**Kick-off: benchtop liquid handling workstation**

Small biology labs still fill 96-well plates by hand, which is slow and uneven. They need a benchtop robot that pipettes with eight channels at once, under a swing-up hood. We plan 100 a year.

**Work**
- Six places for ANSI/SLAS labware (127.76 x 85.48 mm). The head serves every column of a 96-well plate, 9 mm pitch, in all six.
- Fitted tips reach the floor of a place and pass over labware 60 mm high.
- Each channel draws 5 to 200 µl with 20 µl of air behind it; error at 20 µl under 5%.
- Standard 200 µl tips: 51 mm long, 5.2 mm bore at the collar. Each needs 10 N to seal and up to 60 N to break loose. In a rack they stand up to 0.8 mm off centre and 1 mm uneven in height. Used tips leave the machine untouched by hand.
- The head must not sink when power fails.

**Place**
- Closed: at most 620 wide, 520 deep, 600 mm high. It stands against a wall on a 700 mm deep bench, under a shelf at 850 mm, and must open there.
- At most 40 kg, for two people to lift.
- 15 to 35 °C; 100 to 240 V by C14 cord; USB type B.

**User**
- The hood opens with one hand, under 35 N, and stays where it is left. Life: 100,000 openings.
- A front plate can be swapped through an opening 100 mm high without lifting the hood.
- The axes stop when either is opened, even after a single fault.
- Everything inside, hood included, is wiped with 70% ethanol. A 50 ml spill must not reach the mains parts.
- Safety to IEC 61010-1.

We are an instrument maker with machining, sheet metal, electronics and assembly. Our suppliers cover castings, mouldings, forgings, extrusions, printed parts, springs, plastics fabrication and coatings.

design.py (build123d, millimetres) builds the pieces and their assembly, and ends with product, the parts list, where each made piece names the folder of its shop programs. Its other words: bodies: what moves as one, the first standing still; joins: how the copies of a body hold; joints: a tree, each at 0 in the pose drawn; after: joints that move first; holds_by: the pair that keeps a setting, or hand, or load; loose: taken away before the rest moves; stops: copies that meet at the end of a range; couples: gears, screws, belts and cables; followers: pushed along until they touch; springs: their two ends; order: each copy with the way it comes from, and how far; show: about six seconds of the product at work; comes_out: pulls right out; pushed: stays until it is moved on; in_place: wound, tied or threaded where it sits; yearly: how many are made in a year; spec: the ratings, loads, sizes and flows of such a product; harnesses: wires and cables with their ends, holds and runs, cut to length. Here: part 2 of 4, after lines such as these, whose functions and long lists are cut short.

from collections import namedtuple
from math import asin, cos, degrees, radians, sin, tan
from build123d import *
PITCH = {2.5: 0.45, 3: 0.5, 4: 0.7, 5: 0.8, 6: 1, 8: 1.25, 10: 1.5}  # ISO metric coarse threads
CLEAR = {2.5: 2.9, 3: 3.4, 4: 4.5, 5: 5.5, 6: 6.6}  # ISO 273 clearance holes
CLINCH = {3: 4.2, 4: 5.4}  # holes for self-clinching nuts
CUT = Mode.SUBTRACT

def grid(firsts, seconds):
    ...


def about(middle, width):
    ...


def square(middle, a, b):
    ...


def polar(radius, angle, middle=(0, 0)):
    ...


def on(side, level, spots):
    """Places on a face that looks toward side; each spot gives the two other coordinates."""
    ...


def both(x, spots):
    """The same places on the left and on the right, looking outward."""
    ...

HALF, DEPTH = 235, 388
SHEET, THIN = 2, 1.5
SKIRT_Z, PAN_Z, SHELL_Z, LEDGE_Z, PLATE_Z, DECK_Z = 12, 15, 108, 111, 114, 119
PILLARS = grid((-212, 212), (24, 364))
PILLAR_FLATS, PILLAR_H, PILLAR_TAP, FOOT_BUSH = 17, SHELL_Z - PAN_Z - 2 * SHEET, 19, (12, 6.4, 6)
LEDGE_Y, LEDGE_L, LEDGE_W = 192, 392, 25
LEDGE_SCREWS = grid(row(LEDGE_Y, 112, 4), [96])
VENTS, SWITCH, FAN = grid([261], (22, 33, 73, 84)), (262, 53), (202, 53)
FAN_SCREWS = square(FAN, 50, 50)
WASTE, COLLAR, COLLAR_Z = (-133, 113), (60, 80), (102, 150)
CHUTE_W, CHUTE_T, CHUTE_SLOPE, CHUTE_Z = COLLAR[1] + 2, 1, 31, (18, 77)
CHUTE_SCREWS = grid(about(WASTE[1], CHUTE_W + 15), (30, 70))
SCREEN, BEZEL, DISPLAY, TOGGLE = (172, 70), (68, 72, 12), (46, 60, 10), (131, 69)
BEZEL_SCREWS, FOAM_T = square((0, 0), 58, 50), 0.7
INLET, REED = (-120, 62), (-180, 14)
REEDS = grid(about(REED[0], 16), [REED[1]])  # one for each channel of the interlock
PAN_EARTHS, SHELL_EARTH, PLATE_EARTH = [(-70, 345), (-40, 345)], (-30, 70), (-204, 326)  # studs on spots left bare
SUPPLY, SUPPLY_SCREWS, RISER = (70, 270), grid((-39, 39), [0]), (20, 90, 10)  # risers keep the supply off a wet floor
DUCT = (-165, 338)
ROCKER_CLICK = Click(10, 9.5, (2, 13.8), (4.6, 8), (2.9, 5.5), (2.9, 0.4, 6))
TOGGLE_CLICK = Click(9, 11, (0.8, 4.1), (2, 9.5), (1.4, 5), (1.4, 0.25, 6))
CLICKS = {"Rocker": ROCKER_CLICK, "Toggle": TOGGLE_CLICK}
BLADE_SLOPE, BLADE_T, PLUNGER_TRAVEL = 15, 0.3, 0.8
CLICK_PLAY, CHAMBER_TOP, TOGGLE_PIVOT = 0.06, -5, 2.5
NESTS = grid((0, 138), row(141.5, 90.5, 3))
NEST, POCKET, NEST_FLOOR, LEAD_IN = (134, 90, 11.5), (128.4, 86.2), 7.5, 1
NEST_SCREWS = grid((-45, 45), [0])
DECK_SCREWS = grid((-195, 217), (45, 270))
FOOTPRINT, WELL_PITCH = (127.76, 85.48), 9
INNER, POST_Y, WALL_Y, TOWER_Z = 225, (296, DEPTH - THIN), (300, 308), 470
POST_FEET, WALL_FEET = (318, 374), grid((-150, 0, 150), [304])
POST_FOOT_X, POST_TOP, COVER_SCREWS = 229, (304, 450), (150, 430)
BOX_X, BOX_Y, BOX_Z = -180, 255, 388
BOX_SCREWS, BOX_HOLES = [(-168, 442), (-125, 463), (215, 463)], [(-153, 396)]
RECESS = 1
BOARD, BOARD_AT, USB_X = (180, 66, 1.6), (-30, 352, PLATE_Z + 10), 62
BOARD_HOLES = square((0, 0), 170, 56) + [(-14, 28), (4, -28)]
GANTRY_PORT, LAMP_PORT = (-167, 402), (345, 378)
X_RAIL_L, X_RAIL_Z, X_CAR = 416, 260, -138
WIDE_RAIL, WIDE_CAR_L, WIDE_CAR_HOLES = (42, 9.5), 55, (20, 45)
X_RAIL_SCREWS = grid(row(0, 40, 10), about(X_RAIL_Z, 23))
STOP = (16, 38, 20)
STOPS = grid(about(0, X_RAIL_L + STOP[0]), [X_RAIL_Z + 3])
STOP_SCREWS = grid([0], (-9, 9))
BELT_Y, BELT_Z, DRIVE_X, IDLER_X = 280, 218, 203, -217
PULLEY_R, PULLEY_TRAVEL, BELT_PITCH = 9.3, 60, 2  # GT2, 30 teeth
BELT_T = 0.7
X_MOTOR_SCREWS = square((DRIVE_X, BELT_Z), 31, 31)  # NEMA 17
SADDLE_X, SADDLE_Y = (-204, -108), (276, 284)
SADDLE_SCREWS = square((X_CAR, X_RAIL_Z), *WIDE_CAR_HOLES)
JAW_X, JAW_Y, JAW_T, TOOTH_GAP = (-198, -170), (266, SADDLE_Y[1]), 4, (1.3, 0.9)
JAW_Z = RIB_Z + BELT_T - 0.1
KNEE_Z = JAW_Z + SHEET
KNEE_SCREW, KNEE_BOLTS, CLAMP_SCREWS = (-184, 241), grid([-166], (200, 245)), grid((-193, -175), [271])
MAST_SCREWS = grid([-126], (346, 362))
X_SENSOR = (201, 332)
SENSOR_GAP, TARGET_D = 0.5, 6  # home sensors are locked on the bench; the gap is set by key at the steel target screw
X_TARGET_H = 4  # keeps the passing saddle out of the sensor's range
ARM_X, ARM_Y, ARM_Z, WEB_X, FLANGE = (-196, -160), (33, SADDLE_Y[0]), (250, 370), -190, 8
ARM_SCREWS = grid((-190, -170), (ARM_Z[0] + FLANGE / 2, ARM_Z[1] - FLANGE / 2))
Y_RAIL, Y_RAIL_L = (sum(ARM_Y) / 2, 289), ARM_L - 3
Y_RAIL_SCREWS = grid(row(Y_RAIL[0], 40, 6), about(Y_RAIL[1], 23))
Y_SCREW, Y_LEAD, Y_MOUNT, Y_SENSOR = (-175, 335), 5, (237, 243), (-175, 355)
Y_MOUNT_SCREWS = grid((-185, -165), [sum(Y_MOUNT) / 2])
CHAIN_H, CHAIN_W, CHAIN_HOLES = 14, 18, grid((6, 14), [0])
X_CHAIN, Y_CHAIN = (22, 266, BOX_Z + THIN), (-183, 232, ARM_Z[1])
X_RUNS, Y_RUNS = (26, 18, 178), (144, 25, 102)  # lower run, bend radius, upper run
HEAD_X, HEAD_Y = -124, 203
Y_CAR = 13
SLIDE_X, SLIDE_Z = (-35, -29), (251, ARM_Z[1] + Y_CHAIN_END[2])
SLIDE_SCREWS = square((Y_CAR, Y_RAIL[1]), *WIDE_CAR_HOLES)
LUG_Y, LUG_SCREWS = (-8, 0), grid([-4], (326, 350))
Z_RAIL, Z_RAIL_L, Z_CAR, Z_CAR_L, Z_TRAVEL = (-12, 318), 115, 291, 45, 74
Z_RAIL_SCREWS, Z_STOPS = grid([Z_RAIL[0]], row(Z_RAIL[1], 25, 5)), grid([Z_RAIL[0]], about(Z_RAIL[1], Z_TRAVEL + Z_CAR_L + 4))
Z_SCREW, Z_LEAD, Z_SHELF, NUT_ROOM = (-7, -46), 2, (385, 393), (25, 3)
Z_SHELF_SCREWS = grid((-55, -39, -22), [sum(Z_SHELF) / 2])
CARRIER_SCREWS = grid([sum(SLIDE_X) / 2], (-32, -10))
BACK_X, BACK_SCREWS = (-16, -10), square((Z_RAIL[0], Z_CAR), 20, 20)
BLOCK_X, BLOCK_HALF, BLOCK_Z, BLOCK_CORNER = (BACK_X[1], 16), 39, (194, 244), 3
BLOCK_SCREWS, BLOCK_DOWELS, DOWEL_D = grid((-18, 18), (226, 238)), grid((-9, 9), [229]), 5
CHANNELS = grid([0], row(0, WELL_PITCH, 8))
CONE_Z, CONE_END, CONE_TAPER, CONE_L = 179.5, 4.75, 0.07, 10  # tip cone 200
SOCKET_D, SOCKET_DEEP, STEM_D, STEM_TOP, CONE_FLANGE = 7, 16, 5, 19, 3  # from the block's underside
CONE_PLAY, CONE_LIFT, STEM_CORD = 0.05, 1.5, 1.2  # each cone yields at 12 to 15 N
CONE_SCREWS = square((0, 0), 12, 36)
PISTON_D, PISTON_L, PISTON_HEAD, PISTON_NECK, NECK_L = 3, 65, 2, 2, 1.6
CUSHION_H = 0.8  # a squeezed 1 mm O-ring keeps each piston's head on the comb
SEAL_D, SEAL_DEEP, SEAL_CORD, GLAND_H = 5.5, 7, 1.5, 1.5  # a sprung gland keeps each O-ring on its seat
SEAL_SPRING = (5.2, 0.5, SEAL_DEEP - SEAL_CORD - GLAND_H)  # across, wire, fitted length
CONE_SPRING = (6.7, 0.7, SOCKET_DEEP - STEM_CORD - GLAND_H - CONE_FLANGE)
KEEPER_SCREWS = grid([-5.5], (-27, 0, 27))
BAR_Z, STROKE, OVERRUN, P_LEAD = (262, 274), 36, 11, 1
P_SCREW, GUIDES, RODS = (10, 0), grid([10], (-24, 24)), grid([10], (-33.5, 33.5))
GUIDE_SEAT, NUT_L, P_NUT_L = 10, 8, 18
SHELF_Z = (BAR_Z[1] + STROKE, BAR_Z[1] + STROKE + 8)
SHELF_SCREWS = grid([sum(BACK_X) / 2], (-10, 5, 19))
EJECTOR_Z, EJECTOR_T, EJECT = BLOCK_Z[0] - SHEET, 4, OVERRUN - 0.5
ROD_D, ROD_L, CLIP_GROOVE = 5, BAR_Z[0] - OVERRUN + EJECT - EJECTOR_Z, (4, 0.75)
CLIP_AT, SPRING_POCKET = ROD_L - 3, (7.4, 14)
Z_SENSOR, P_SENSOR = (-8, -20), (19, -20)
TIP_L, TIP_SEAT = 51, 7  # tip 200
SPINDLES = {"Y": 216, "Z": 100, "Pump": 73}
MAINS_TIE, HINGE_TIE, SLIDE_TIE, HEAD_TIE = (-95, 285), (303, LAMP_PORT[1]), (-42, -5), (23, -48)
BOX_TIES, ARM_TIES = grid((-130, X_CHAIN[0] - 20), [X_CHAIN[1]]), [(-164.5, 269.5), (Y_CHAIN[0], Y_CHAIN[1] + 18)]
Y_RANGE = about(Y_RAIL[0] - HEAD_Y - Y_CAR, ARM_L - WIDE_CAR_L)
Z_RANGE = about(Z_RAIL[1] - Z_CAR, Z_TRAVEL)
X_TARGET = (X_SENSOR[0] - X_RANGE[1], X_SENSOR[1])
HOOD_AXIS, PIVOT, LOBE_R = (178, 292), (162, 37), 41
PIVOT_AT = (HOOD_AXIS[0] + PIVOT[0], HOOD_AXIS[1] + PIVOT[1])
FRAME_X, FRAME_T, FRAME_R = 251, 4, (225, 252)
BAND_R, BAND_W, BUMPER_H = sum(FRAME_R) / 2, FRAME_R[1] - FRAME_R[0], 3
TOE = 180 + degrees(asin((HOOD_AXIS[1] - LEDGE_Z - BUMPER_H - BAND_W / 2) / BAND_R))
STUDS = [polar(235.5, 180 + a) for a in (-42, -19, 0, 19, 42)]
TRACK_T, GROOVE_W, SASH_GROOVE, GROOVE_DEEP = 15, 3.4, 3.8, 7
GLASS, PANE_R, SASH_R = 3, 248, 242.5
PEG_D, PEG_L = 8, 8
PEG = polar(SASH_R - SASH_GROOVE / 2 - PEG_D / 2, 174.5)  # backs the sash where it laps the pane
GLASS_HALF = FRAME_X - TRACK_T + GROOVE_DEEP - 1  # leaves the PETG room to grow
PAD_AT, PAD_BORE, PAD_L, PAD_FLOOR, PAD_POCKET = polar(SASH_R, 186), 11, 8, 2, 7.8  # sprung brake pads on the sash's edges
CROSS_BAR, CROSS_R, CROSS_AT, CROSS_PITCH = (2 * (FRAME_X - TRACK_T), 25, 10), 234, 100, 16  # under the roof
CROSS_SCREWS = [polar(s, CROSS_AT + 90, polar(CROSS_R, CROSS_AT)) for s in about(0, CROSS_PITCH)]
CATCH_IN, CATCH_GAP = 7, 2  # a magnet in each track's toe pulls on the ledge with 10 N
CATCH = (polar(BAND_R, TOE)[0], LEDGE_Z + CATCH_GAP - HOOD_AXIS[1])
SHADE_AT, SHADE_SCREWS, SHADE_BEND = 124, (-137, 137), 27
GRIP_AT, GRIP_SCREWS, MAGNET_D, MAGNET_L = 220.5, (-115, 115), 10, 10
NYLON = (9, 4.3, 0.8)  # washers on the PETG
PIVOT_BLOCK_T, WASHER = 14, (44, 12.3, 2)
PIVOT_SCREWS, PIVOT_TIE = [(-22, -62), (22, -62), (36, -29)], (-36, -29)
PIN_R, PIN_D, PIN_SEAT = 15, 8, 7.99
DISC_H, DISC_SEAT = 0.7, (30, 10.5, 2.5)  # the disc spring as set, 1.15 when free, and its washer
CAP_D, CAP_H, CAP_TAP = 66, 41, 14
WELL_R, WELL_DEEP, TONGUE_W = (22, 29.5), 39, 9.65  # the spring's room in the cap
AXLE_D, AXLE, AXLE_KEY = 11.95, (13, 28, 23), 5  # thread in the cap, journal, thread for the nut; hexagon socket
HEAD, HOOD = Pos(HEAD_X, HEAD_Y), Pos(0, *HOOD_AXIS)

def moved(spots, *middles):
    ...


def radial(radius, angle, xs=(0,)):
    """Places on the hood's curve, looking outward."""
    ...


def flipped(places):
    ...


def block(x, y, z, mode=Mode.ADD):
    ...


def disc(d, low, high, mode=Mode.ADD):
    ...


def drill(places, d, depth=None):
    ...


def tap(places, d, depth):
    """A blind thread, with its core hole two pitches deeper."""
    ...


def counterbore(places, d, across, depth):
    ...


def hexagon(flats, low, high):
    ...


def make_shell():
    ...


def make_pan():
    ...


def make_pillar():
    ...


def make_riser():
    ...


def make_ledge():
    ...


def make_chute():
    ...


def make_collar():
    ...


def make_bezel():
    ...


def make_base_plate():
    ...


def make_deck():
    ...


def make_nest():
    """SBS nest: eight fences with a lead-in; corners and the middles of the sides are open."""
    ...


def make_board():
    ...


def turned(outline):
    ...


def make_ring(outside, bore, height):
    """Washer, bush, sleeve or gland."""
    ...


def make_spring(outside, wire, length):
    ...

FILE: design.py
def make_cap():
    """The pivot's pressure plate and spring housing; the stop pin keeps it from turning."""
    with BuildPart() as p:
        disc(CAP_D, 0, CAP_H)
        chamfer(p.edges().sort_by(Axis.Z)[-1], 1)
        with BuildSketch(mode=Mode.PRIVATE) as hub:
            Circle(WELL_R[0])
            with Locations(grid(about(0, TONGUE_W + 6.5), [-WELL_R[0]])):
                SlotOverall(30, 6.5, rotation=90, mode=CUT)
            with Locations((0, TONGUE_W / 2 - WELL_R[0])):
                Rectangle(TONGUE_W, TONGUE_W, align=(Align.CENTER, Align.MAX), mode=CUT)
                Circle(TONGUE_W / 2)
        with BuildSketch():
            Circle(WELL_R[1])
            add(hub.sketch, mode=CUT)
        extrude(amount=WELL_DEEP, mode=CUT)
        tap(on("-Z", 0, [(0, 0)]), 8, CAP_TAP)
        drill(on("-Z", 0, [(0, PIN_R)]), PIN_D + 0.2, 9)
    return p.part


def axle_outline():
    short, journal, long = AXLE
    return [(4, -journal - long), (5, 1 - journal - long), (5, -journal), (AXLE_D / 2, -journal), (AXLE_D / 2, 0), (4, 0), (4, short - 1), (3, short)]


def make_axle():
    with BuildPart() as p:
        add(turned(axle_outline()))
        for d, z in ((8, 0), (10, -AXLE[1] - 3)):  # thread reliefs
            disc(d, z, z + 3, CUT)
            disc(d - 2, z, z + 3)
        end = axle_outline()[0][1]
        disc(AXLE_KEY, end, end + AXLE_KEY + 2, CUT)
        add(hexagon(AXLE_KEY, end, end + AXLE_KEY), mode=CUT)
    return p.part


# Bought parts

def make_screw(standard, d, length):
    with BuildPart() as p:
        if standard == "ISO10642":
            add(turned([(d / 2, -length), (d / 2, -0.62 * d), (1.12 * d, 0)]))
        elif standard == "ISO4762":
            add(turned([(d / 2, -length), (d / 2, 0), (0.75 * d + 0.4, 0), (0.75 * d + 0.4, d)]))
        elif standard == "TAPPING":
            add(turned([(0.1 * d, -length), (d / 2, 0.8 * d - length), (d / 2, 0), (0.95 * d, 0), (0.95 * d, 0.48 * d), (0.62 * d, 0.83 * d)]))
        else:
            disc(1.9 * d, 0, 0.55 * d)
            fillet(p.edges().sort_by(Axis.Z)[-1], 0.45 * d)
            disc(d, -length, 0)
        top = p.part.bounding_box().max.Z
        add(hexagon(0.65 * d, top - 0.35 * d, top), mode=CUT)
    return p.part


def make_nut(d, flats, height):
    with BuildPart() as p:
        add(hexagon(flats, 0, height))
        Hole(d / 2)
    return p.part


def make_clinch_nut(d, across):
    with BuildPart() as p:
        disc(across, 0, d / 2)
        disc(CLINCH[d], -0.9, 0)
        Hole(d / 2)
    return p.part


def make_insert():
    with BuildPart() as p:
        disc(4, -6, 0)
        Hole(1.5)
    return p.part


def make_dome_nut(d, flats):
    with BuildPart() as p:
        disc(0.95 * flats, 0, 2 * d)
        fillet(p.edges().sort_by(Axis.Z)[-1], 0.45 * flats)
        add(hexagon(flats, 0, 0.8 * d))
        disc(d, 0, 1.2 * d, CUT)
    return p.part


def make_pin(d, length):
    with BuildPart() as p:
        disc(d, min(0, length), max(0, length))
    return p.part


def make_clip():
    with BuildPart() as p:
        add(make_ring(9, CLIP_GROOVE[0], 0.7))
        block((0, 5), about(0, 3.4), (0, 0.7), CUT)
    return p.part


def make_standoff(d, flats, length):
    with BuildPart() as p:
        add(hexagon(flats, 0, length))
        disc(d, -6, 0)
        disc(d, length - 8, length, CUT)
    return p.part


def make_foot():
    with BuildPart() as p:
        add(turned([(8.5, -PAN_Z), (10, 0)]))
        disc(FOOT_BUSH[0], -FOOT_BUSH[2], 0, CUT)
        Hole(5.25)
    return p.part


def plunger_top(click):
    """Height of the plunger's back over the pivot, with its nose at rest on the blade's flank."""
    d, length = click.plunger
    return length - d / 2 - (click.ridge * cos(radians(BLADE_SLOPE)) - d / 2) / cos(radians(click.tilt + BLADE_SLOPE))


def chamber(click):
    """Half width and floor of the room in a switch; its walls stop the lever's tail."""
    half = click.tail[1] * sin(radians(click.tilt)) + click.tail[0] / 2 * cos(radians(click.tilt))
    return half, -click.ridge - half * tan(radians(BLADE_SLOPE)) - BLADE_T


def lever_tail(click):
    """A switch lever's trunnions, and its tail, bored for spring and plunger."""
    Cylinder(click.trunnions[0] / 2, click.trunnions[1], rotation=(0, 90, 0))
    disc(click.tail[0], -click.tail[1], 0)
    disc(click.plunger[0] + CLICK_PLAY, -click.tail[1], plunger_top(click) + click.spring[2], CUT)


def lever_room(click):
    half, floor = chamber(click)
    with BuildPart() as p:
        Cylinder((click.trunnions[0] + CLICK_PLAY) / 2, click.trunnions[1] + CLICK_PLAY, rotation=(0, 90, 0))
        block((-half, half), (-half, half), (floor, CHAMBER_TOP))
    return p.part


def make_plunger(click):
    d, length = click.plunger
    with BuildPart() as p:
        disc(d, d / 2 - length, 0)
        with Locations((0, 0, d / 2 - length)):
            Sphere(d / 2)
    return p.part


def make_blade(click):
    half, floor = chamber(click)
    under = [(-half, floor), (0, -click.ridge - BLADE_T), (half, floor)]
    with BuildPart() as p:
        with BuildSketch(Plane.YZ):
            Polygon(*under, *moved(under[::-1], (0, BLADE_T)), align=None)
        extrude(amount=click.tail[0] / 2, both=True)
    return p.part


def make_rocker():
    with BuildPart() as p:
        add(turned([(5.5, -3), (6.1, -1), (6.1, 1), (5.5, 3.5)]))
        lever_tail(ROCKER_CLICK)
    return p.part


def make_disc_spring():
    with BuildPart() as p:
        with BuildSketch(Plane.XZ):
            Polygon((5.1, DISC_H - 0.5), (10, 0), (10, 0.5), (5.1, DISC_H), align=None)
        revolve(axis=Axis.Z)
    return p.part


def make_o_ring(bore, cord):
    with BuildPart() as p:
        Torus((bore + cord) / 2, cord / 2)
    return p.part


def make_rail(length, width, height, holes, d):
    with BuildPart() as p:
        block(about(0, length), about(0, width), (0, height))
        for y in about(0, width):  # ball tracks
            block(about(0, length), about(y, 2), (height - 3.5, height - 1.5), CUT)
        counterbore(on("+Z", height, holes), d, 2 * d, 4.5)
    return p.part


def make_carriage(size, rail, holes, d):
    with BuildPart() as p:
        block(about(0, size[0]), about(0, size[1]), (3, size[2]))
        block(about(0, size[0]), about(0, rail[0] + 0.2), (0, rail[1] + 0.2), CUT)
        for y in about(0, rail[0]):  # rows of balls
            block(about(0, size[0]), about(y, 1.96), about(rail[1] - 2.5, 1.96))
        drill(on("+Z", size[2], square((0, 0), *holes)), d, d + 0.5)
    return p.part


def make_motor(side, length, pitch, d, shaft):
    with BuildPart() as p:
        block(about(0, side), about(0, side), (-length, 0))
        chamfer(p.edges().filter_by(Axis.Z), side / 14)
        disc(22, 0, 2)
        disc(shaft + 0.1, -20, 2, CUT)
        drill(on("+Z", 0, square((0, 0), pitch, pitch)), d, 4.5)
    return p.part


def make_shaft(d, length, flat=0):
    with BuildPart() as p:
        disc(d, -19.9, length)
        if flat:
            block((d / 2 - 0.5, d), (-d, d), (length - flat, length), CUT)
    return p.part


def make_lead_nut(d, flange, barrel, pitch, length=NUT_L):
    with BuildPart() as p:
        disc(flange, 0, 3)
        disc(barrel, -NUT_L, 0)
        if length > NUT_L:  # the spring and the second half of an anti-backlash nut
            disc(barrel - 0.6, -length, -NUT_L)
            disc(barrel, -length, 4 - length)
        Hole(d / 2)
        drill(on("+Z", 3, grid([0], about(0, pitch))), CLEAR[3])
    return p.part


def make_pulley(hub):
    with BuildPart() as p:
        disc(2 * PULLEY_R, -3.5, 3.5)
        for z in (-4.5, 3.5):
            disc(22, z, z + 1)
        if hub:
            disc(16, -12.5, -4.5)
            drill(on("+X", 8, [(0, -8.5)]), 3, 7)
        Hole(2.5 if hub else 5.05)
    return p.part


def make_idler_core():
    with BuildPart() as p:
        disc(10, -5, 5)
        Hole(2.55)
    return p.part


def make_belt():
    with BuildPart() as p:
        with BuildSketch():
            SlotCenterToCenter(DRIVE_X - IDLER_X, 2 * (PULLEY_R + BELT_T))
            SlotCenterToCenter(DRIVE_X - IDLER_X, 2 * PULLEY_R, mode=CUT)
        extrude(amount=3, both=True)
    return p.part


def make_chain(lower, radius, upper):
    z, top, inside = CHAIN_H / 2, CHAIN_H + 2 * radius, about(0, CHAIN_W - 5)
    with BuildPart() as p:
        for height, width, mode in ((CHAIN_H, CHAIN_W, Mode.ADD), (CHAIN_H - 4, CHAIN_W - 5, CUT)):
            with BuildSketch(Plane.XZ):
                with BuildLine():
                    run = Line((0, z), (lower, z))
                    bend = JernArc(run @ 1, run % 1, radius, 180)
                    Line(bend @ 1, bend @ 1 - (upper, 0))
                trace(line_width=height)
            extrude(amount=width / 2, both=True, mode=mode)
        for x in (0, lower - upper):
            block((x, x + 20), inside, (z, top - z), CUT)
        for length, level in ((lower, CHAIN_H), (upper, top)):  # windows between the links' bars
            for x in range(5, length - 25, 10):
                block(about(lower - x, 4), inside, (level - CHAIN_H, level), CUT)
        drill(on("-Z", 0, CHAIN_HOLES) + on("+Z", top, moved(CHAIN_HOLES, (lower - upper, 0))), CLEAR[3], 2)
        with Locations(on("+Z", 2, CHAIN_HOLES)):
            Cone(1.5, 3.36, 1.86, align=(Align.CENTER, Align.CENTER, Align.MAX), mode=CUT)
    return p.part


def make_anchor():
    with BuildPart() as p:
        block(about(0, 13), about(0, 8), (0, 5))
        block(about(0, 4), about(0, 8), (3.2, 4.2), CUT)
        counterbore(on("+Z", 5, [(0, 0)]), 3, 6, 3.5)
    return p.part


def make_tie_mount():
    with BuildPart() as p:
        block(about(0, 12), about(0, 12), (0, 1))
        block(about(0, 8), about(0, 5), (1, 3.5))
        block(about(0, 4), about(0, 5), (1, 2.5), CUT)
    return p.part


def make_grommet(bore, hole, wall):
    with BuildPart() as p:
        disc(hole, -wall, 0)
        for z in (-wall - 1.5, 0):
            disc(hole + 3, z, z + 1.5)
        Hole(bore / 2)
    return p.part


def make_fan():
    with BuildPart() as p:
        with BuildSketch():
            RectangleRounded(60, 60, 4)
            Circle(28.5, mode=CUT)
            Circle(12)
            with PolarLocations(20, 7):  # blades
                Rectangle(20, 2, rotation=20)
        extrude(amount=25)
        drill(on("-Z", 0, square((0, 0), 50, 50)), 4.3)
    return p.part


def make_supply():
    with BuildPart() as p:
        block(about(0, 129), about(0, 97), (0, 30))
        block((-65, -52), about(0, 97), (18, 30), CUT)  # terminal strip
        drill(on("-Z", 0, SUPPLY_SCREWS), 3, 5)
    return p.part


def make_inlet():
    """IEC 60320 C14, with a fuse drawer."""
    with BuildPart() as p:
        block(about(0, 31), about(0, 35), (0, 3))
        block(about(0, 27.2), about(0, 31.2), (-40, 0))
        block(about(0, 28.2), about(0, 10), (-SHEET - 2, -SHEET))  # catches
        block(about(0, 24), (-13, 3), (-14, 3), CUT)
        for x, y in ((-7, -3), (0, -7), (7, -3)):
            block(about(x, 2), about(y, 4), (-14, -2 if x else 1))
    return p.part


def make_switch_body():
    with BuildPart() as p:
        disc(18, 0, 1.8)
        disc(14.9, -12, 0)
        block(about(0, 15.8), about(0, 3), (-SHEET - 2, -SHEET))  # catches
        disc(12.4, -6, 1.8, CUT)
        add(lever_room(ROCKER_CLICK), mode=CUT)
        for y in (-3.5, 3.5):
            block(about(0, 4.8), about(y, 0.8), (-19, -12))
    return p.part


def make_lamp_switch():
    with BuildPart() as p:
        block(about(0, 8), about(0, 8), (-SHEET - 9, -SHEET))
        disc(5, -SHEET, 4)
        disc(3.3, 0.9, 4, CUT)
        disc(3.7, -SHEET - 1, 0.9, CUT)  # the lever's tail swings here
        add(Pos(Z=TOGGLE_PIVOT) * lever_room(TOGGLE_CLICK), mode=CUT)
    return p.part


def make_toggle():
    with BuildPart() as p:
        Sphere(1.6)
        add(turned([(0.9, 0), (1.15, 8)]))
        lever_tail(TOGGLE_CLICK)
    return p.part


def make_display():
    with BuildPart() as p:
        with BuildSketch():
            RectangleRounded(*DISPLAY[:2], 2.5)
        extrude(amount=DISPLAY[2])
    return p.part


def make_labware(height, wells):
    """SBS plate with 96 wells, or a reservoir with one trough."""
    with BuildPart() as p:
        with BuildSketch():
            RectangleRounded(*FOOTPRINT, 3.2)
        extrude(amount=2.41)
        with BuildSketch():
            RectangleRounded(123.5, 81.5, 2)
        extrude(amount=height)
        with BuildSketch():
            RectangleRounded(121, 79, 1)
        extrude(amount=2, mode=CUT)
        with BuildSketch(Plane.XY.offset(3.3)):
            if wells:
                with GridLocations(WELL_PITCH, WELL_PITCH, 12, 8):
                    Circle(3.4)
            else:
                RectangleRounded(110, 74, 3)
        extrude(amount=height, mode=CUT)
    return p.part


def make_tip():
    with BuildPart() as p:
        add(turned([(0.5, -TIP_L), (2.8, -10), (3.5, -10), (3.5, 0)]))
        add(turned([(0.25, -TIP_L), (2.25, -10), (2.6, 0)]), mode=CUT)
    return p.part


# Where the copies stand

ALU, ALU_SHEET, STEEL, STAINLESS, ACETAL = "aluminium 6061-T6", "aluminium 5052-H32", "steel DC01", "stainless steel 304", "acetal (POM)"
LEDGE_STEEL = "stainless steel 430"  # magnetic, for the hood's catch
BLUE, WHITE, SATIN, BRIGHT, IVORY = "#16264f paint", "white paint", "anodised aluminium", "polished stainless steel", "white plastic"
PIECES, PLACES = {}, {}
HERE = [Location()]


def made(name, places, material, finish, **more):
    PIECES[name] = {"folder": name.lower().replace(" ", "_"), "material": material, "finish": finish, **more}
    PLACES[name] = places


def bought(name, places, what, finish=None, material=None, grams=None, **more):
    PIECES[name] = {"bought": what, **{k: v for k, v in (("finish", finish), ("material", material), ("grams", grams)) if v}, **more}
    PLACES[name] = places


def threads(male, d, pitch, start, end, spots=((0, 0),)):
    return [{"male": male, "d": d, "pitch": pitch, "from": [*s, start], "to": [*s, end]} for s in spots]


def sensor(name, place, nut_at, what="inductive sensor M5 x 25, 1 mm range, two-wire NAMUR, 8 V 3 mA, plug M5"):
    """The place is its sensing face; its wires leave the other end."""
    bought(name, place, what, "stainless steel", STAINLESS, 4, threads=threads(True, 5, 0.5, 0, -25))
    bought(name + " nut", nut_at, "ISO4035 M5x0.5")


def target(axis, face, proud=0):
    """A steel grub screw whose flat point looks at the sensor."""
    bought(axis + " target", flipped([face[0] * Pos(Z=-8)]), f"ISO4026 M{TARGET_D}x{8 + proud}")


def switch_inside(lever, grams):
    """What comes inside a bought switch and makes its click."""
    place, click, unit = PLACES[lever][0], CLICKS[lever], PIECES[lever]["bought"]
    bought(lever + " plunger", [place * Pos(Z=plunger_top(click))], unit, IVORY, ACETAL, grams[0])
    bought(lever + " spring", PLACES[lever + " plunger"], unit, "steel", "spring steel", grams[1])
    bought(lever + " blade", [place * Rot(X=-click.tilt)], unit, "silver", "brass", grams[2])


def pivots(x):
    return both(x, [PIVOT_AT])


FLOOR_Z, NEST_Z = PAN_Z + SHEET, DECK_Z + NEST_FLOOR
# Each earth stud's wall, its number of ring terminals, and the way their wires leave
EARTHS = {"earth": (SHEET, 1, "-Y"), "bond": (SHEET, 3, "-Y"), "shell": (SHEET, 1, "-X"), "plate": (PLATE_Z - SHELL_Z, 1, "+X")}
made("Pan", HERE, STEEL, BLUE)
made("Shell", HERE, STEEL, BLUE)
made("Pillar", on("+Z", FLOOR_Z, PILLARS), ALU, "aluminium")
made("Ledge", [Pos(s * HALF, LEDGE_Y, LEDGE_Z) * Rot(Z=90 - 90 * s) for s in (-1, 1)], LEDGE_STEEL, BRIGHT)
made("Chute", [Pos(-HALF, WASTE[1])], STAINLESS, BRIGHT)
made("Collar", [Pos(WASTE)], STAINLESS, BRIGHT)
made("Riser", on("+Z", FLOOR_Z, moved(SUPPLY_SCREWS, SUPPLY)), ALU, "aluminium")
made("Bezel", on("-Y", 0, [SCREEN]), ALU, SATIN)
made("Base plate", HERE, ALU, SATIN, threads=threads(False, 5, 0.5, PLATE_Z, SHELL_Z, REEDS))
made("Deck", HERE, ALU, WHITE)
made("Nest", on("+Z", DECK_Z, NESTS), ALU, SATIN)
made("Board", [Pos(BOARD_AT)], "FR4", "green")
bought("Foot", on("+Z", PAN_Z, PILLARS), "instrument foot 20 x 15 with a steel bush for M6, 17 kg", "black rubber", "rubber", 5)
bought("Foot bush", on("-Z", PAN_Z, PILLARS), PIECES["Foot"]["bought"], "zinc steel", "zinc steel", 4)
bought("Foot screw", on("-Z", PAN_Z - FOOT_BUSH[2], PILLARS), "ISO4762 M6x25")
bought("Bumper", on("-Z", LEDGE_Z, grid(about(0, 2 * FRAME_X + 7), [polar(BAND_R, TOE, HOOD_AXIS)[0]])), "FOOT 10x3")
bought("Fan", on("+X", SHEET - HALF, [FAN]), "axial fan 60 x 60 x 25, 24 V 2 W, 38 m3/h", "black plastic", "PBT-GF30", 55)
bought("Power supply", on("+Z", FLOOR_Z + RISER[2], [SUPPLY]), "enclosed power supply 100-240 V to 24 V, 100 W", "aluminium", "aluminium", 340,
       threads=threads(False, 3, 0.5, 0, 5, SUPPLY_SCREWS))
bought("Inlet", on("+Y", DEPTH, [INLET]), "IEC C14 inlet with filter and 2.5 A slow fuse, snap-in, 250 V", "black plastic", "PA6", 40)
bought("Mains switch", on("-X", -HALF, [SWITCH]), "round mains switch with a flat red rocker, snap-in 15, 3 A 250 V, 5 N; its spring 2.5 N/mm, free length 8", "black plastic", "PA6", 2.5)
bought("Rocker", [PLACES["Mains switch"][0] * Rot(X=ROCKER_CLICK.tilt)], PIECES["Mains switch"]["bought"], "#8a2018 plastic", "PC", 0.6)
bought("Lamp switch", on("-Y", 0, [TOGGLE]), "subminiature toggle switch, on-off, 1 A 28 V, 3 N; its spring 1.7 N/mm, free length 8", "nickel", "brass", 3, threads=threads(True, 5, 0.5, -SHEET, 4))
bought("Toggle", [PLACES["Lamp switch"][0] * Pos(Z=TOGGLE_PIVOT) * Rot(X=TOGGLE_CLICK.tilt)], PIECES["Lamp switch"]["bought"], "chrome", "brass", 0.4)
switch_inside("Rocker", (0.05, 0.07, 0.09))
switch_inside("Toggle", (0.01, 0.02, 0.02))
bought("Lamp switch nut", PLACES["Lamp switch"], "ISO4035 M5x0.5")
bought("Display pad", on("-Y", -FOAM_T / 2, moved(grid([0], (-26, 26)), SCREEN)), "self-adhesive foam tape 6 x 1, 40 long", "black rubber", "foam", 0.03)  # squeezed to 0.7
bought("Display", on("-Y", -FOAM_T, [SCREEN]), "serial touch display 2.4 inch, 5 V 0.5 W", "#b4c0e0 plastic", "glass", 30)
bought("Earth stud", on("+Z", PAN_Z, PAN_EARTHS) + on("-Y", DEPTH, [SHELL_EARTH]) + on("+Z", SHELL_Z, [PLATE_EARTH]), "STUD M4x16")
bought("Earth nut", [stud * Pos(Z=wall + 0.8 * rings) for stud, (wall, rings, _) in zip(PLACES["Earth stud"], EARTHS.values())], "ISO10511 M4")
bought("Board standoff", on("+Z", PLATE_Z, moved(BOARD_HOLES, BOARD_AT)), "hexagon standoff M3 x 10, male-female", "nickel", "brass", 2,
       threads=threads(True, 3, 0.5, 0, -6) + threads(False, 3, 0.5, 10, 2))
bought("Microplate", on("+Z", NEST_Z, NESTS[:2] + NESTS[3:]), "96-well microplate, ANSI/SLAS", "#e4e6f2 plastic", "PS", 50, prop=True)
bought("Reservoir", on("+Z", NEST_Z, [NESTS[2]]), "reagent reservoir, ANSI/SLAS", IVORY, "PP", 45, prop=True)
sensor("Hood sensor", on("+Z", SHELL_Z + 21, REEDS), on("-Z", SHELL_Z, REEDS), "reed sensor M5 x 25, normally open, 10 AT, 30 V 0.5 A")
bought("Ledge screw", both(HALF + SHEET, LEDGE_SCREWS), "ISO7380 M4x8")
bought("Ledge nut", flipped(both(HALF - SHEET, LEDGE_SCREWS)), "CLINCH M4")
bought("Chute screw", on("-X", -HALF - CHUTE_T, CHUTE_SCREWS), "ISO7380 M3x5")
bought("Chute nut", on("+X", SHEET - HALF, CHUTE_SCREWS), "CLINCH M3")
bought("Fan screw", on("-X", -HALF, FAN_SCREWS), "TAPPING 4.8x13", BLUE)
bought("Bezel screw", on("+Y", SHEET, moved(BEZEL_SCREWS, SCREEN)), "ISO7380 M3x8")
bought("Supply screw", on("-Z", PAN_Z, moved(SUPPLY_SCREWS, SUPPLY)), "ISO7380 M3x16")
bought("Pillar screw", on("+Z", PLATE_Z, PILLARS), "ISO10642 M6x20")
bought("Deck screw", on("+Z", DECK_Z, DECK_SCREWS), "ISO10642 M4x10")
bought("Nest screw", on("+Z", NEST_Z, moved(NEST_SCREWS, *NESTS)), "ISO10642 M3x12")
bought("Board screw", on("+Z", BOARD_AT[2] + BOARD[2], moved(BOARD_HOLES, BOARD_AT)), "ISO7380 M3x6")

made("Wall", HERE, ALU, WHITE)
made("Left post", HERE, ALU, WHITE)
made("Right post", HERE, ALU, WHITE)
made("Top box", HERE, STEEL, WHITE)
made("Back cover", HERE, STEEL, WHITE)
bought("Box standoff", on("-Y", WALL_Y[0], BOX_SCREWS), "hexagon standoff M4 x 45, male-female", "nickel", "brass", 15,
       threads=threads(True, 4, 0.7, 0, -6) + threads(False, 4, 0.7, 45, 37))
bought("Tower screw", on("-Z", SHELL_Z, WALL_FEET + grid((-POST_FOOT_X, POST_FOOT_X), POST_FEET)), "ISO10642 M4x16")
bought("Post screw", both(HALF, [POST_TOP]), "ISO7380 M4x20")
bought("Box screw", on("-Y", BOX_Y - THIN, BOX_SCREWS), "ISO7380 M4x8")
bought("Cover screw", on("+Y", DEPTH, grid((-POST_FOOT_X, POST_FOOT_X), COVER_SCREWS)), "ISO7380 M4x10")


def guide(axis, rail, carriage, size, length, grams, d, holes):
    what = f"profile rail and carriage miniature {size}, {length} long"
    top = 16 if d == 4 else 13
    bought(axis + " rail", rail, what, "ground steel", "stainless steel 420", grams[0])
    bought(axis + " carriage", carriage, what, "ground steel", "stainless steel 420", grams[1],
           threads=threads(False, d, PITCH[d], top, top - d - 0.5, square((0, 0), *holes)))


def stepper(axis, place, what, grams, d, pitch, shaft, shaft_grams, **more):
    bought(axis + " motor", place, what, "black paint", "laminated steel", grams, threads=threads(False, d, PITCH[d], 0, -4.5, square((0, 0), pitch, pitch)))
    bought(f"{axis} {shaft}", place, what, "stainless steel", STAINLESS, shaft_grams, **more)


def screw_drive(axis, motor, nut, d, lead):
    kind, starts, *size = {"Y": ("11 x 32, 0.06", 4, 110, 2.5, 23), "Z": ("17 x 34, 0.26", 1, 215, 3, 31), "Pump": ("11 x 51, 0.12", 1, 190, 2.5, 23)}[axis]
    length, pitch = SPINDLES[axis], lead / starts
    stepper(axis, motor, f"lead screw stepper motor NEMA {kind} N m, 24 V 0.7 A, Tr{d} x {lead}, {length} long", *size,
            "spindle", round(d * d * (length + 20) / 160), threads=threads(True, d, pitch, 3, length))
    what, barrel = ("anti-backlash nut, two halves sprung 25 N apart,", P_NUT_L) if axis == "Pump" else ("brass nut", NUT_L)
    bought(axis + " nut", nut, f"flanged {what} Tr{d} x {lead}", "brass", "brass", 10, threads=threads(False, d, pitch, -barrel, 3))
    bought(axis + " nut screw", nut[0] * on("+Z", 3, grid([0], about(0, 16 if d == 8 else 14))), "ISO7380 M3x10")


def chain(axis, place, radius, screw):
    bought(axis + " chain", [place], f"drag chain 10 x 13 inside, R {radius}, with end brackets", "black plastic", "PA6-GF30", 44)
    bought(axis + " chain screw", place * on("+Z", 2, CHAIN_HOLES), f"ISO10642 M3x{screw}")


IDLER, PULLEY = [(IDLER_X, BELT_Z)], [(DRIVE_X, BELT_Z)]
guide("X", on("-Y", WALL_Y[0], [(0, X_RAIL_Z)]), on("-Y", WALL_Y[0], [(X_CAR, X_RAIL_Z)]), "15 wide", X_RAIL_L, (1190, 140), 4, WIDE_CAR_HOLES)
stepper("X", on("-Y", WALL_Y[1], PULLEY), "NEMA 17 stepper motor 42 x 40, 24 V 1.2 A, 0.42 N m, D shaft 5 x 32", 270, 3, 31, "shaft", 8)
made("End stop", on("-Y", WALL_Y[0], STOPS), ACETAL, IVORY)
made("Saddle", HERE, ALU, SATIN)
made("Knee", HERE, ALU, SATIN)
made("Belt clamp", HERE, ALU, "aluminium")
made("Clamp back", HERE, STAINLESS, "stainless steel")
made("Mast", HERE, STAINLESS, "stainless steel")
bought("Pulley", on("-Y", BELT_Y, PULLEY), "timing pulley GT2, 30 teeth, 6 mm belt, bore 5", "aluminium", "aluminium", 10,
       threads=[{"male": False, "d": 3, "pitch": 0.5, "from": [2.5, 0, -8.5], "to": [8, 0, -8.5]}])
bought("Pulley screw", PLACES["Pulley"][0] * on("+X", 8, [(0, -8.5)]), "ISO4026 M3x6")
bought("Idler", on("-Y", BELT_Y, IDLER), "idler pulley GT2, 30 teeth, on ball bearings, bore 5", "aluminium", "aluminium", 7)
bought("Idler race", PLACES["Idler"], PIECES["Idler"]["bought"], "steel", "bearing steel", 3)
bought("Idler sleeve", on("-Y", WALL_Y[0], IDLER), "spacer sleeve 12 x 5.3 x 15", "aluminium", "aluminium", 4)
bought("Idler screw", on("-Y", BELT_Y - 5, IDLER), "ISO7380 M5x40")
bought("Idler nut", on("+Y", WALL_Y[1], IDLER), "ISO7040 M5")
bought("Belt", on("-Y", BELT_Y, [((DRIVE_X + IDLER_X) / 2, BELT_Z)]), "timing belt GT2, 6 wide, endless, 900 long", "black rubber", "rubber", 7, flexible=True)
chain("X", Pos(X_CHAIN), X_RUNS[1], 6)
bought("X chain nut", on("-Z", BOX_Z, moved(CHAIN_HOLES, X_CHAIN)), "CLINCH M3")
target("X", on("+Y", SADDLE_Y[1], [X_TARGET]), X_TARGET_H)
sensor("X sensor", on("-Y", SADDLE_Y[1] + X_TARGET_H + SENSOR_GAP, [X_SENSOR]), on("-Y", WALL_Y[0] + RECESS, [X_SENSOR]))
bought("X rail screw", on("-Y", WALL_Y[0] - 5, X_RAIL_SCREWS), "ISO4762 M4x12", "stainless steel")
bought("X motor screw", on("-Y", WALL_Y[0] + 3.5, X_MOTOR_SCREWS), "ISO4762 M3x8")
bought("Stop screw", on("-Y", WALL_Y[0] - STOP[2] + 6, moved(STOP_SCREWS, *STOPS)), "ISO4762 M3x20")
bought("Saddle screw", on("-Y", SADDLE_Y[0], SADDLE_SCREWS), "ISO10642 M4x12")
bought("Knee screw", on("-Y", SADDLE_Y[0] - 10, [KNEE_SCREW]), "ISO7380 M4x16")
bought("Knee bolt", on("-Z", KNEE_Z + 7.5, KNEE_BOLTS), "ISO4762 M4x20")
bought("Clamp screw", on("-Z", JAW_Z - JAW_T, CLAMP_SCREWS), "ISO7380 M3x12")
bought("Mast screw", on("+Y", SADDLE_Y[1] + THIN, MAST_SCREWS), "ISO7380 M4x8")

guide("Y", on("+X", WEB_X, [Y_RAIL]), on("+X", WEB_X, [(HEAD_Y + Y_CAR, Y_RAIL[1])]), "15 wide", Y_RAIL_L, (690, 140), 4, WIDE_CAR_HOLES)
screw_drive("Y", on("-Y", Y_MOUNT[1], [Y_SCREW]), on("-Y", HEAD_Y + LUG_Y[0], [Y_SCREW]), 5, Y_LEAD)
made("Arm", HERE, "aluminium 6063-T6", SATIN)
made("Arm cap", HERE, ACETAL, "light grey plastic")
made("Y motor plate", HERE, ALU, SATIN)
chain("Y", Pos(Y_CHAIN) * Rot(Z=-90), Y_RUNS[1], 8)
target("Y", on("+Y", HEAD_Y + LUG_Y[1], [Y_SENSOR]))
sensor("Y sensor", on("-Y", HEAD_Y + LUG_Y[1] + Y_RANGE[1] + SENSOR_GAP, [Y_SENSOR]), on("+Y", Y_MOUNT[1], [Y_SENSOR]))
bought("Arm screw", on("+Y", SADDLE_Y[1], ARM_SCREWS), "ISO7380 M4x16")
bought("Cap screw", on("-Y", ARM_Y[0] - 8, ARM_SCREWS), "ISO7380 M4x16")
bought("Y rail screw", on("+X", WEB_X + 5, Y_RAIL_SCREWS), "ISO4762 M4x10", "stainless steel")
bought("Y motor screw", on("-Y", Y_MOUNT[0] + 3, square(Y_SCREW, 23, 23)), "ISO4762 M2.5x6")
bought("Y plate screw", on("+Z", ARM_Z[1], Y_MOUNT_SCREWS), "ISO7380 M3x14")

Z_SEAT = HEAD * on("+X", SLIDE_X[1], [Z_RAIL])[0] * Rot(Z=90)
guide("Z", [Z_SEAT], [Z_SEAT * Pos(Z_CAR - Z_RAIL[1], 0)], "12 long", Z_RAIL_L, (75, 54), 3, (20, 20))
screw_drive("Z", HEAD * on("-Z", Z_SHELF[1], [Z_SCREW]), HEAD * on("+Z", SHELF_Z[1], [Z_SCREW]), 8, Z_LEAD)
screw_drive("Pump", HEAD * on("-Z", SHELF_Z[1], [P_SCREW]), HEAD * on("+Z", BAR_Z[1], [P_SCREW]), 5, P_LEAD)
for plate in ("Spacer", "Nut lug", "Slide plate", "Z shelf", "Head plate", "Head shelf"):
    made(plate, [HEAD], ALU, SATIN)
made("Chain bracket", [HEAD], STEEL, WHITE)
made("Cylinder block", [HEAD], ACETAL, IVORY)
made("Drive bar", [HEAD], "brass C360", "brass")
made("Cone", HEAD * on("+Z", CONE_Z, CHANNELS), "stainless steel 316", "stainless steel")
made("Piston", HEAD * on("+Z", BAR_Z[0] + PISTON_HEAD - PISTON_L, CHANNELS), "stainless steel 316", "stainless steel")
made("Seal plate", [HEAD * Pos(Z=BLOCK_Z[1])], STAINLESS, "stainless steel")
made("Comb", [HEAD * Pos(Z=BAR_Z[0] - THIN)], STAINLESS, "stainless steel")
made("Cone plate", [HEAD * Pos(Z=EJECTOR_Z)], STAINLESS, "stainless steel")
made("Ejector", [HEAD * Pos(Z=EJECTOR_Z - EJECTOR_T)], STAINLESS, "stainless steel")
made("Ejector rod", HEAD * on("+Z", EJECTOR_Z, RODS), "stainless steel 303", "stainless steel")
made("Ejector spring", HEAD * on("+Z", BLOCK_Z[1] - SPRING_POCKET[1], RODS), STAINLESS, "stainless steel")  # all coils are spring-hard wire of that grade
made("Cone spring", HEAD * on("+Z", BLOCK_Z[0] + CONE_FLANGE, CHANNELS), STAINLESS, "stainless steel")
made("Cone gland", [place * Pos(Z=CONE_SPRING[2]) for place in PLACES["Cone spring"]], ACETAL, IVORY)
made("Seal spring", HEAD * on("+Z", BLOCK_Z[1] - SEAL_SPRING[2], CHANNELS), STAINLESS, "stainless steel")
made("Seal gland", [place * Pos(Z=-GLAND_H) for place in PLACES["Seal spring"]], ACETAL, IVORY)

bought("Clip", HEAD * on("+Z", EJECTOR_Z + CLIP_AT, RODS), "DIN6799 4")
bought("Seal", HEAD * on("+Z", BLOCK_Z[1] - SEAL_DEEP + SEAL_CORD / 2, CHANNELS), f"ORING {PISTON_D}x{SEAL_CORD}", material="rubber FKM")
bought("Cone seal", HEAD * on("+Z", BLOCK_Z[0] + SOCKET_DEEP - STEM_CORD / 2, CHANNELS), f"ORING {STEM_D}x{STEM_CORD}", material="rubber FKM")
bought("Block insert", HEAD * on("-X", BLOCK_X[0], BLOCK_SCREWS), "INSERT M3x6")
bought("Block dowel", HEAD * on("+X", BACK_X[0], BLOCK_DOWELS), f"ISO2338 {DOWEL_D}x12")
bought("Guide rod", HEAD * on("+Z", BLOCK_Z[1] - GUIDE_SEAT, GUIDES), "ground shaft 4 h6 x 80", "ground steel", "stainless steel 420", 8)
bought("Bar stop", HEAD * on("+Z", BLOCK_Z[1], GUIDES), "spacer sleeve 8 x 4.3 x 7", "nickel", "brass", 2.1)
bought("Cushion", HEAD * on("+Z", BAR_Z[0] + PISTON_HEAD + CUSHION_H / 2, CHANNELS), "ORING 1x1", material="rubber FKM")
bought("Z stop", HEAD * on("+X", SLIDE_X[0], Z_STOPS), "spring pin ISO 8752, 4 x 18", "blackened steel", "spring steel", 1.1)
bought("Tip", HEAD * on("+Z", CONE_Z + TIP_SEAT, CHANNELS), "pipette tip 200 ul", "clear", "PP", 0.3)  # the user's consumable, which drops away once ejected
target("Z", HEAD * on("+Z", SHELF_Z[1], [Z_SENSOR]))
target("Pump", HEAD * on("+Z", BAR_Z[1], [P_SENSOR]))
sensor("Z sensor", HEAD * on("-Z", SHELF_Z[1] + Z_RANGE[1] + SENSOR_GAP, [Z_SENSOR]), HEAD * on("+Z", Z_SHELF[1], [Z_SENSOR]))
sensor("Pump sensor", HEAD * on("-Z", SHELF_Z[0] + SENSOR_GAP, [P_SENSOR]), HEAD * on("+Z", SHELF_Z[1], [P_SENSOR]))
bought("Slide screw", HEAD * on("+X", SLIDE_X[1], SLIDE_SCREWS), "ISO10642 M4x25")
bought("Lug screw", HEAD * on("+X", SLIDE_X[1], LUG_SCREWS), "ISO10642 M3x12")
bought("Z shelf screw", HEAD * on("-X", SLIDE_X[0], Z_SHELF_SCREWS), "ISO10642 M3x12")
bought("Z rail screw", HEAD * on("+X", SLIDE_X[1] + 3.5, Z_RAIL_SCREWS), "ISO4762 M3x8")
bought("Z motor screw", HEAD * on("-Z", Z_SHELF[0], square(Z_SCREW, 31, 31)), "ISO7380 M3x12")
bought("Bracket screw", HEAD * on("+Z", SLIDE_Z[1] + THIN, CARRIER_SCREWS), "ISO7380 M3x8")
bought("Head screw", HEAD * on("+X", BACK_X[1] - 3, BACK_SCREWS), "ISO4762 M3x6")
bought("Block screw", HEAD * on("-X", BACK_X[0], BLOCK_SCREWS), "ISO10642 M3x12")
bought("Shelf screw", HEAD * on("+Z", SHELF_Z[1], SHELF_SCREWS), "ISO4762 M3x16")
bought("Pump motor screw", HEAD * on("-Z", SHELF_Z[0] + 3, square(P_SCREW, 23, 23)), "ISO4762 M2.5x8")
bought("Seal screw", HEAD * on("+Z", BLOCK_Z[1] + THIN, KEEPER_SCREWS), "ISO7380 M3x8")
bought("Comb screw", HEAD * on("-Z", BAR_Z[0] - THIN, KEEPER_SCREWS), "ISO7380 M3x8")
bought("Cone screw", HEAD * on("-Z", EJECTOR_Z, CONE_SCREWS), "ISO7380 M3x10", "stainless steel")
bought("Ejector screw", HEAD * on("-Z", EJECTOR_Z - EJECTOR_T, RODS), "ISO10642 M3x10", "stainless steel")


def under_roof(half):
    """Radius at which a flat washer of that half width meets the roof."""
    return ((PANE_R - GLASS / 2) ** 2 - half ** 2) ** 0.5


SHADE_R = under_roof(NYLON[0] / 2) - NYLON[2]
HOOD_SPRINGS = {"Left spring": -1, "Right spring": 1}
made("Pivot block", pivots(HALF), ALU, SATIN)
made("Inner washer", pivots(HALF + PIVOT_BLOCK_T), "phenolic laminate", "black plastic")
made("Outer washer", pivots(FRAME_X + FRAME_T), "phenolic laminate", "black plastic", folder="inner_washer")
made("Pivot cap", pivots(FRAME_X + FRAME_T + WASHER[2]), ALU, SATIN, threads=threads(False, 8, 1.25, 0, CAP_TAP))
made("Axle", PLACES["Pivot cap"], "stainless steel 303", "stainless steel",
     threads=threads(True, 8, 1.25, 3, AXLE[0]) + threads(True, 10, 1.5, -AXLE[1] - 3, -AXLE[1] - AXLE[2]))
for spring, place in zip(HOOD_SPRINGS, PLACES["Pivot cap"]):
    made(spring, [place], "spring steel", "blackened steel")
made("Frame", HOOD * on("+Z", 0, grid(about(0, 2 * FRAME_X + FRAME_T), [0])), ALU, "polished aluminium")
for track, s in (("Left track", -1), ("Right track", 1)):
    made(track, [HOOD * Pos(s * FRAME_X, 0)], "ABS", "#15171a plastic",
         threads=[{"male": False, "d": d, "pitch": PITCH[d], "from": [0, *spot], "to": [-s * TRACK_T, *spot]} for d, spot in grid([6], STUDS) + [(4, PEG)]])
made("Roof", [HOOD], "PETG", "#30343f plastic")
made("Pane", [HOOD], "PETG", "clear")
made("Sash", [HOOD], "PETG", "clear")
made("Pad", HOOD * both(GLASS_HALF, [PAD_AT]), "phenolic laminate", "black plastic")
made("Pad spring", HOOD * both(GLASS_HALF + PAD_FLOOR, [PAD_AT]), STAINLESS, "stainless steel")
made("Cross bar", HOOD * radial(CROSS_R, CROSS_AT), ALU, SATIN)
made("Grip", HOOD * radial(SASH_R + GLASS / 2 + NYLON[2], GRIP_AT), STAINLESS, BRIGHT)
made("Shade", HOOD * radial(SHADE_R, SHADE_AT), ALU_SHEET, "black paint")
bought("Lamp", [PLACES["Shade"][0] * Pos(0, -14, -THIN / 2) * Rot(X=SHADE_BEND) * Pos(0, -18, -4 - THIN / 2)],
       "LED light bar 300 x 16 x 8, self-adhesive, 24 V 4 W", IVORY, "aluminium", 60)
bought("Magnet", HOOD * radial(SASH_R + GLASS / 2 - MAGNET_L, GRIP_AT, [REED[0]]), f"MAGNET {MAGNET_D}x{MAGNET_L}")
bought("Catch magnet", HOOD * on("+Z", CATCH[1], grid(about(0, 2 * (FRAME_X - CATCH_IN)), [CATCH[0]])), PIECES["Magnet"]["bought"])
bought("Cross screw", HOOD * both(FRAME_X, CROSS_SCREWS), "ISO10642 M4x25")
bought("Bush", pivots(FRAME_X + 0.05), "polymer plain bush 12 x 14 x 4", "grey plastic", "PA6", 0.3)
bought("Stop pin", [place * Pos(0, PIN_R) for place in pivots(HALF)], "ISO2338 8x30")
bought("Pivot washer", flipped(pivots(INNER)), "large or penny washer ISO7093 M10, 30 x 2.5, zinc steel", "zinc steel", "mild steel", 12)
bought("Disc spring", flipped(pivots(INNER - DISC_SEAT[2])), "disc spring DIN 2093 C, 20 x 10.2 x 0.5, 250 N as set", "dark grey", "spring steel", 0.9)
bought("Pivot nut", flipped(pivots(INNER - DISC_SEAT[2] - DISC_H)), "ISO7040 M10")
bought("Pivot screw", both(HALF + PIVOT_BLOCK_T - 5, moved(PIVOT_SCREWS, PIVOT_AT)), "ISO4762 M4x16")
bought("Tie screw", both(HALF + PIVOT_BLOCK_T - 5, moved([PIVOT_TIE], PIVOT_AT)), "ISO4762 M4x30")
bought("Frame stud", HOOD * both(FRAME_X + FRAME_T + 6, STUDS), "ROD M6x24")
bought("Frame nut", HOOD * both(FRAME_X + FRAME_T, STUDS), "DIN1587 M6", "chrome")
bought("Peg", flipped(HOOD * both(FRAME_X - TRACK_T, [PEG])), "spacer sleeve 8 x 4.3 x 8", "nickel", "brass", 2.4)
bought("Peg screw", [place * Pos(Z=PEG_L) for place in PLACES["Peg"]], "ISO4762 M4x20", "stainless steel")
bought("Shade screw", flipped(HOOD * radial(SHADE_R - THIN, SHADE_AT, SHADE_SCREWS)), "ISO7380 M4x10")
bought("Shade washer", HOOD * radial(SHADE_R, SHADE_AT, SHADE_SCREWS), "NYLON M4")
bought("Roof washer", HOOD * radial(PANE_R + GLASS / 2, SHADE_AT, SHADE_SCREWS), "NYLON M4")
bought("Shade nut", HOOD * radial(PANE_R + GLASS / 2 + NYLON[2], SHADE_AT, SHADE_SCREWS), "DIN1587 M4", "chrome")
bought("Sash washer", flipped(HOOD * radial(SASH_R - GLASS / 2, GRIP_AT, GRIP_SCREWS)), "NYLON M4")
bought("Grip washer", HOOD * radial(SASH_R + GLASS / 2, GRIP_AT, GRIP_SCREWS), "NYLON M4")
bought("Grip screw", flipped(HOOD * radial(SASH_R - GLASS / 2 - NYLON[2], GRIP_AT, GRIP_SCREWS)), "ISO7380 M4x10")
bought("Grip nut", HOOD * radial(SASH_R + GLASS / 2 + NYLON[2] + THIN, GRIP_AT, GRIP_SCREWS), "DIN1587 M4", "chrome")
bought("Grommet", on("-X", -HALF, [LAMP_PORT]), "cable grommet 10 x 14 for a 10 mm wall", "black rubber", "rubber", 1.5)
bought("Wall grommet", on("-Y", WALL_Y[0], [GANTRY_PORT]), "cable grommet 12 x 16 for an 8 mm wall", "black rubber", "rubber", 1.6)

# Self-adhesive tie mounts for light wires at rest: what each sits on, its place, and the way of the bundle
MOUNTS = {
    "bonding": ("Pan-1", on("+Z", FLOOR_Z, [(-125, 320)])[0], 180),
    "front": ("Pan-1", on("+Z", FLOOR_Z, [(90, 55)])[0], 180),
    "corner": ("Pan-1", on("+Z", FLOOR_Z, [(-130, 45)])[0], 0),
    "middle": ("Pan-1", on("+Z", FLOOR_Z, [(-50, 95)])[0], 90),
    "fan": ("Pan-1", on("+Z", FLOOR_Z, [(-150, 225)])[0], 90),
    "duct": ("Wall-1", on("+Y", WALL_Y[1], [(DUCT[0], 140)])[0], 90),
    "riser": ("Wall-1", on("+Y", WALL_Y[1], [(-100, 240)])[0], 90),
    "port": ("Wall-1", on("+Y", WALL_Y[1], [(GANTRY_PORT[0], 345)])[0], 90),
    "board": ("Wall-1", on("+Y", WALL_Y[1], [(5, 215)])[0], 150),
    "drive": ("Wall-1", on("+Y", WALL_Y[1], [(110, 270)])[0], 180),
    "foot": ("Left post-1", on("+X", -INNER, [(365, 190)])[0], 90),
    "post": ("Left post-1", on("+X", -INNER, [(372, 325)])[0], 90),
    "frame": ("Frame-1", on("+X", -FRAME_X, [(203, 496)])[0], 120),
    "roof": ("Shade-1", PLACES["Shade"][0] * on("-Z", -THIN, [(-152, 0)])[0], 0),
}
# Screwed anchors for mains wires and for wires that flex
ANCHORS = {
    "mains": ("Pan-1", on("+Z", FLOOR_Z, [MAINS_TIE])[0], 0),
    "hinge": ("Left post-1", on("-X", -HALF, [HINGE_TIE])[0], 0),
    "box": ("Top box-1", Pos(*BOX_TIES[0], X_CHAIN[2]), 0),
    "X fixed": ("Top box-1", Pos(*BOX_TIES[1], X_CHAIN[2]), 0),
    "arm": ("Arm-1", Pos(*ARM_TIES[0], ARM_Z[1]), 180),
    "Y fixed": ("Arm-1", Pos(*ARM_TIES[1], ARM_Z[1]), -90),
    "slide": ("Chain bracket-1", HEAD * Pos(*SLIDE_TIE, SLIDE_Z[1] + THIN), 0),
    "head": ("Head shelf-1", HEAD * Pos(*HEAD_TIE, SHELF_Z[1]), 120),
}
HOLDERS = {"Tie mount": MOUNTS, "Anchor": ANCHORS, "Anchor screw": ANCHORS}
bought("Tie mount", [place * Rot(Z=turn) for _, place, turn in MOUNTS.values()], "self-adhesive cable tie mount 12 x 12", IVORY, "PA6", 0.25)
bought("Anchor", [place * Rot(Z=turn) for _, place, turn in ANCHORS.values()], "screw-down cable tie mount 13 x 8, for M3", IVORY, "PA6", 0.4)
bought("Anchor screw", [place * Pos(Z=1.5) for place in PLACES["Anchor"]], "ISO7380 M3x6")


def copies(name, piece=None):
    """Every copy of a piece in its place; a screw is modelled from its name."""
    if piece is None:
        standard, size = PIECES[name]["bought"].split()
        piece = make_screw(standard, *map(float, size.lstrip("M").split("x")))
    return [place * piece for place in PLACES[name]]


if __name__ == "__main__":
    barrel, thin_nut, grub = make_pin(5, -25), make_nut(5, 8, 2.5), make_pin(TARGET_D, -8)
    wide_carriage = make_carriage((WIDE_CAR_L, 60, 16), WIDE_RAIL, WIDE_CAR_HOLES, 4)
    assembly = Compound(children=[
        *copies("Pan", make_pan()),  # Pan
        *copies("Shell", make_shell()),  # Shell
        *copies("Pillar", make_pillar()),  # Pillar
        *copies("Ledge", make_ledge()),  # Ledge
        *copies("Chute", make_chute()),  # Chute
        *copies("Collar", make_collar()),  # Collar
        *copies("Bezel", make_bezel()),  # Bezel
        *copies("Base plate", make_base_plate()),  # Base plate
        *copies("Deck", make_deck()),  # Deck
        *copies("Nest", make_nest()),  # Nest
        *copies("Board", make_board()),  # Board
        *copies("Foot", make_foot()),  # Foot
        *copies("Foot bush", make_ring(*FOOT_BUSH)),  # Foot bush
        *copies("Foot screw"),  # Foot screw
        *copies("Riser", make_riser()),  # Riser
        *copies("Bumper", make_pin(10, -BUMPER_H)),  # Bumper
        *copies("Fan", make_fan()),  # Fan
        *copies("Power supply", make_supply()),  # Power supply
        *copies("Inlet", make_inlet()),  # Inlet
        *copies("Mains switch", make_switch_body()),  # Mains switch
        *copies("Rocker", make_rocker()),  # Rocker
        *copies("Rocker plunger", make_plunger(ROCKER_CLICK)),  # Rocker plunger
        *copies("Rocker spring", make_spring(*ROCKER_CLICK.spring)),  # Rocker spring
        *copies("Rocker blade", make_blade(ROCKER_CLICK)),  # Rocker blade
        *copies("Lamp switch", make_lamp_switch()),  # Lamp switch
        *copies("Toggle", make_toggle()),  # Toggle
        *copies("Toggle plunger", make_plunger(TOGGLE_CLICK)),  # Toggle plunger
        *copies("Toggle spring", make_spring(*TOGGLE_CLICK.spring)),  # Toggle spring
        *copies("Toggle blade", make_blade(TOGGLE_CLICK)),  # Toggle blade
        *copies("Lamp switch nut", thin_nut),  # Lamp switch nut
        *copies("Display pad", Box(40, 6, FOAM_T)),  # Display pad
        *copies("Display", make_display()),  # Display
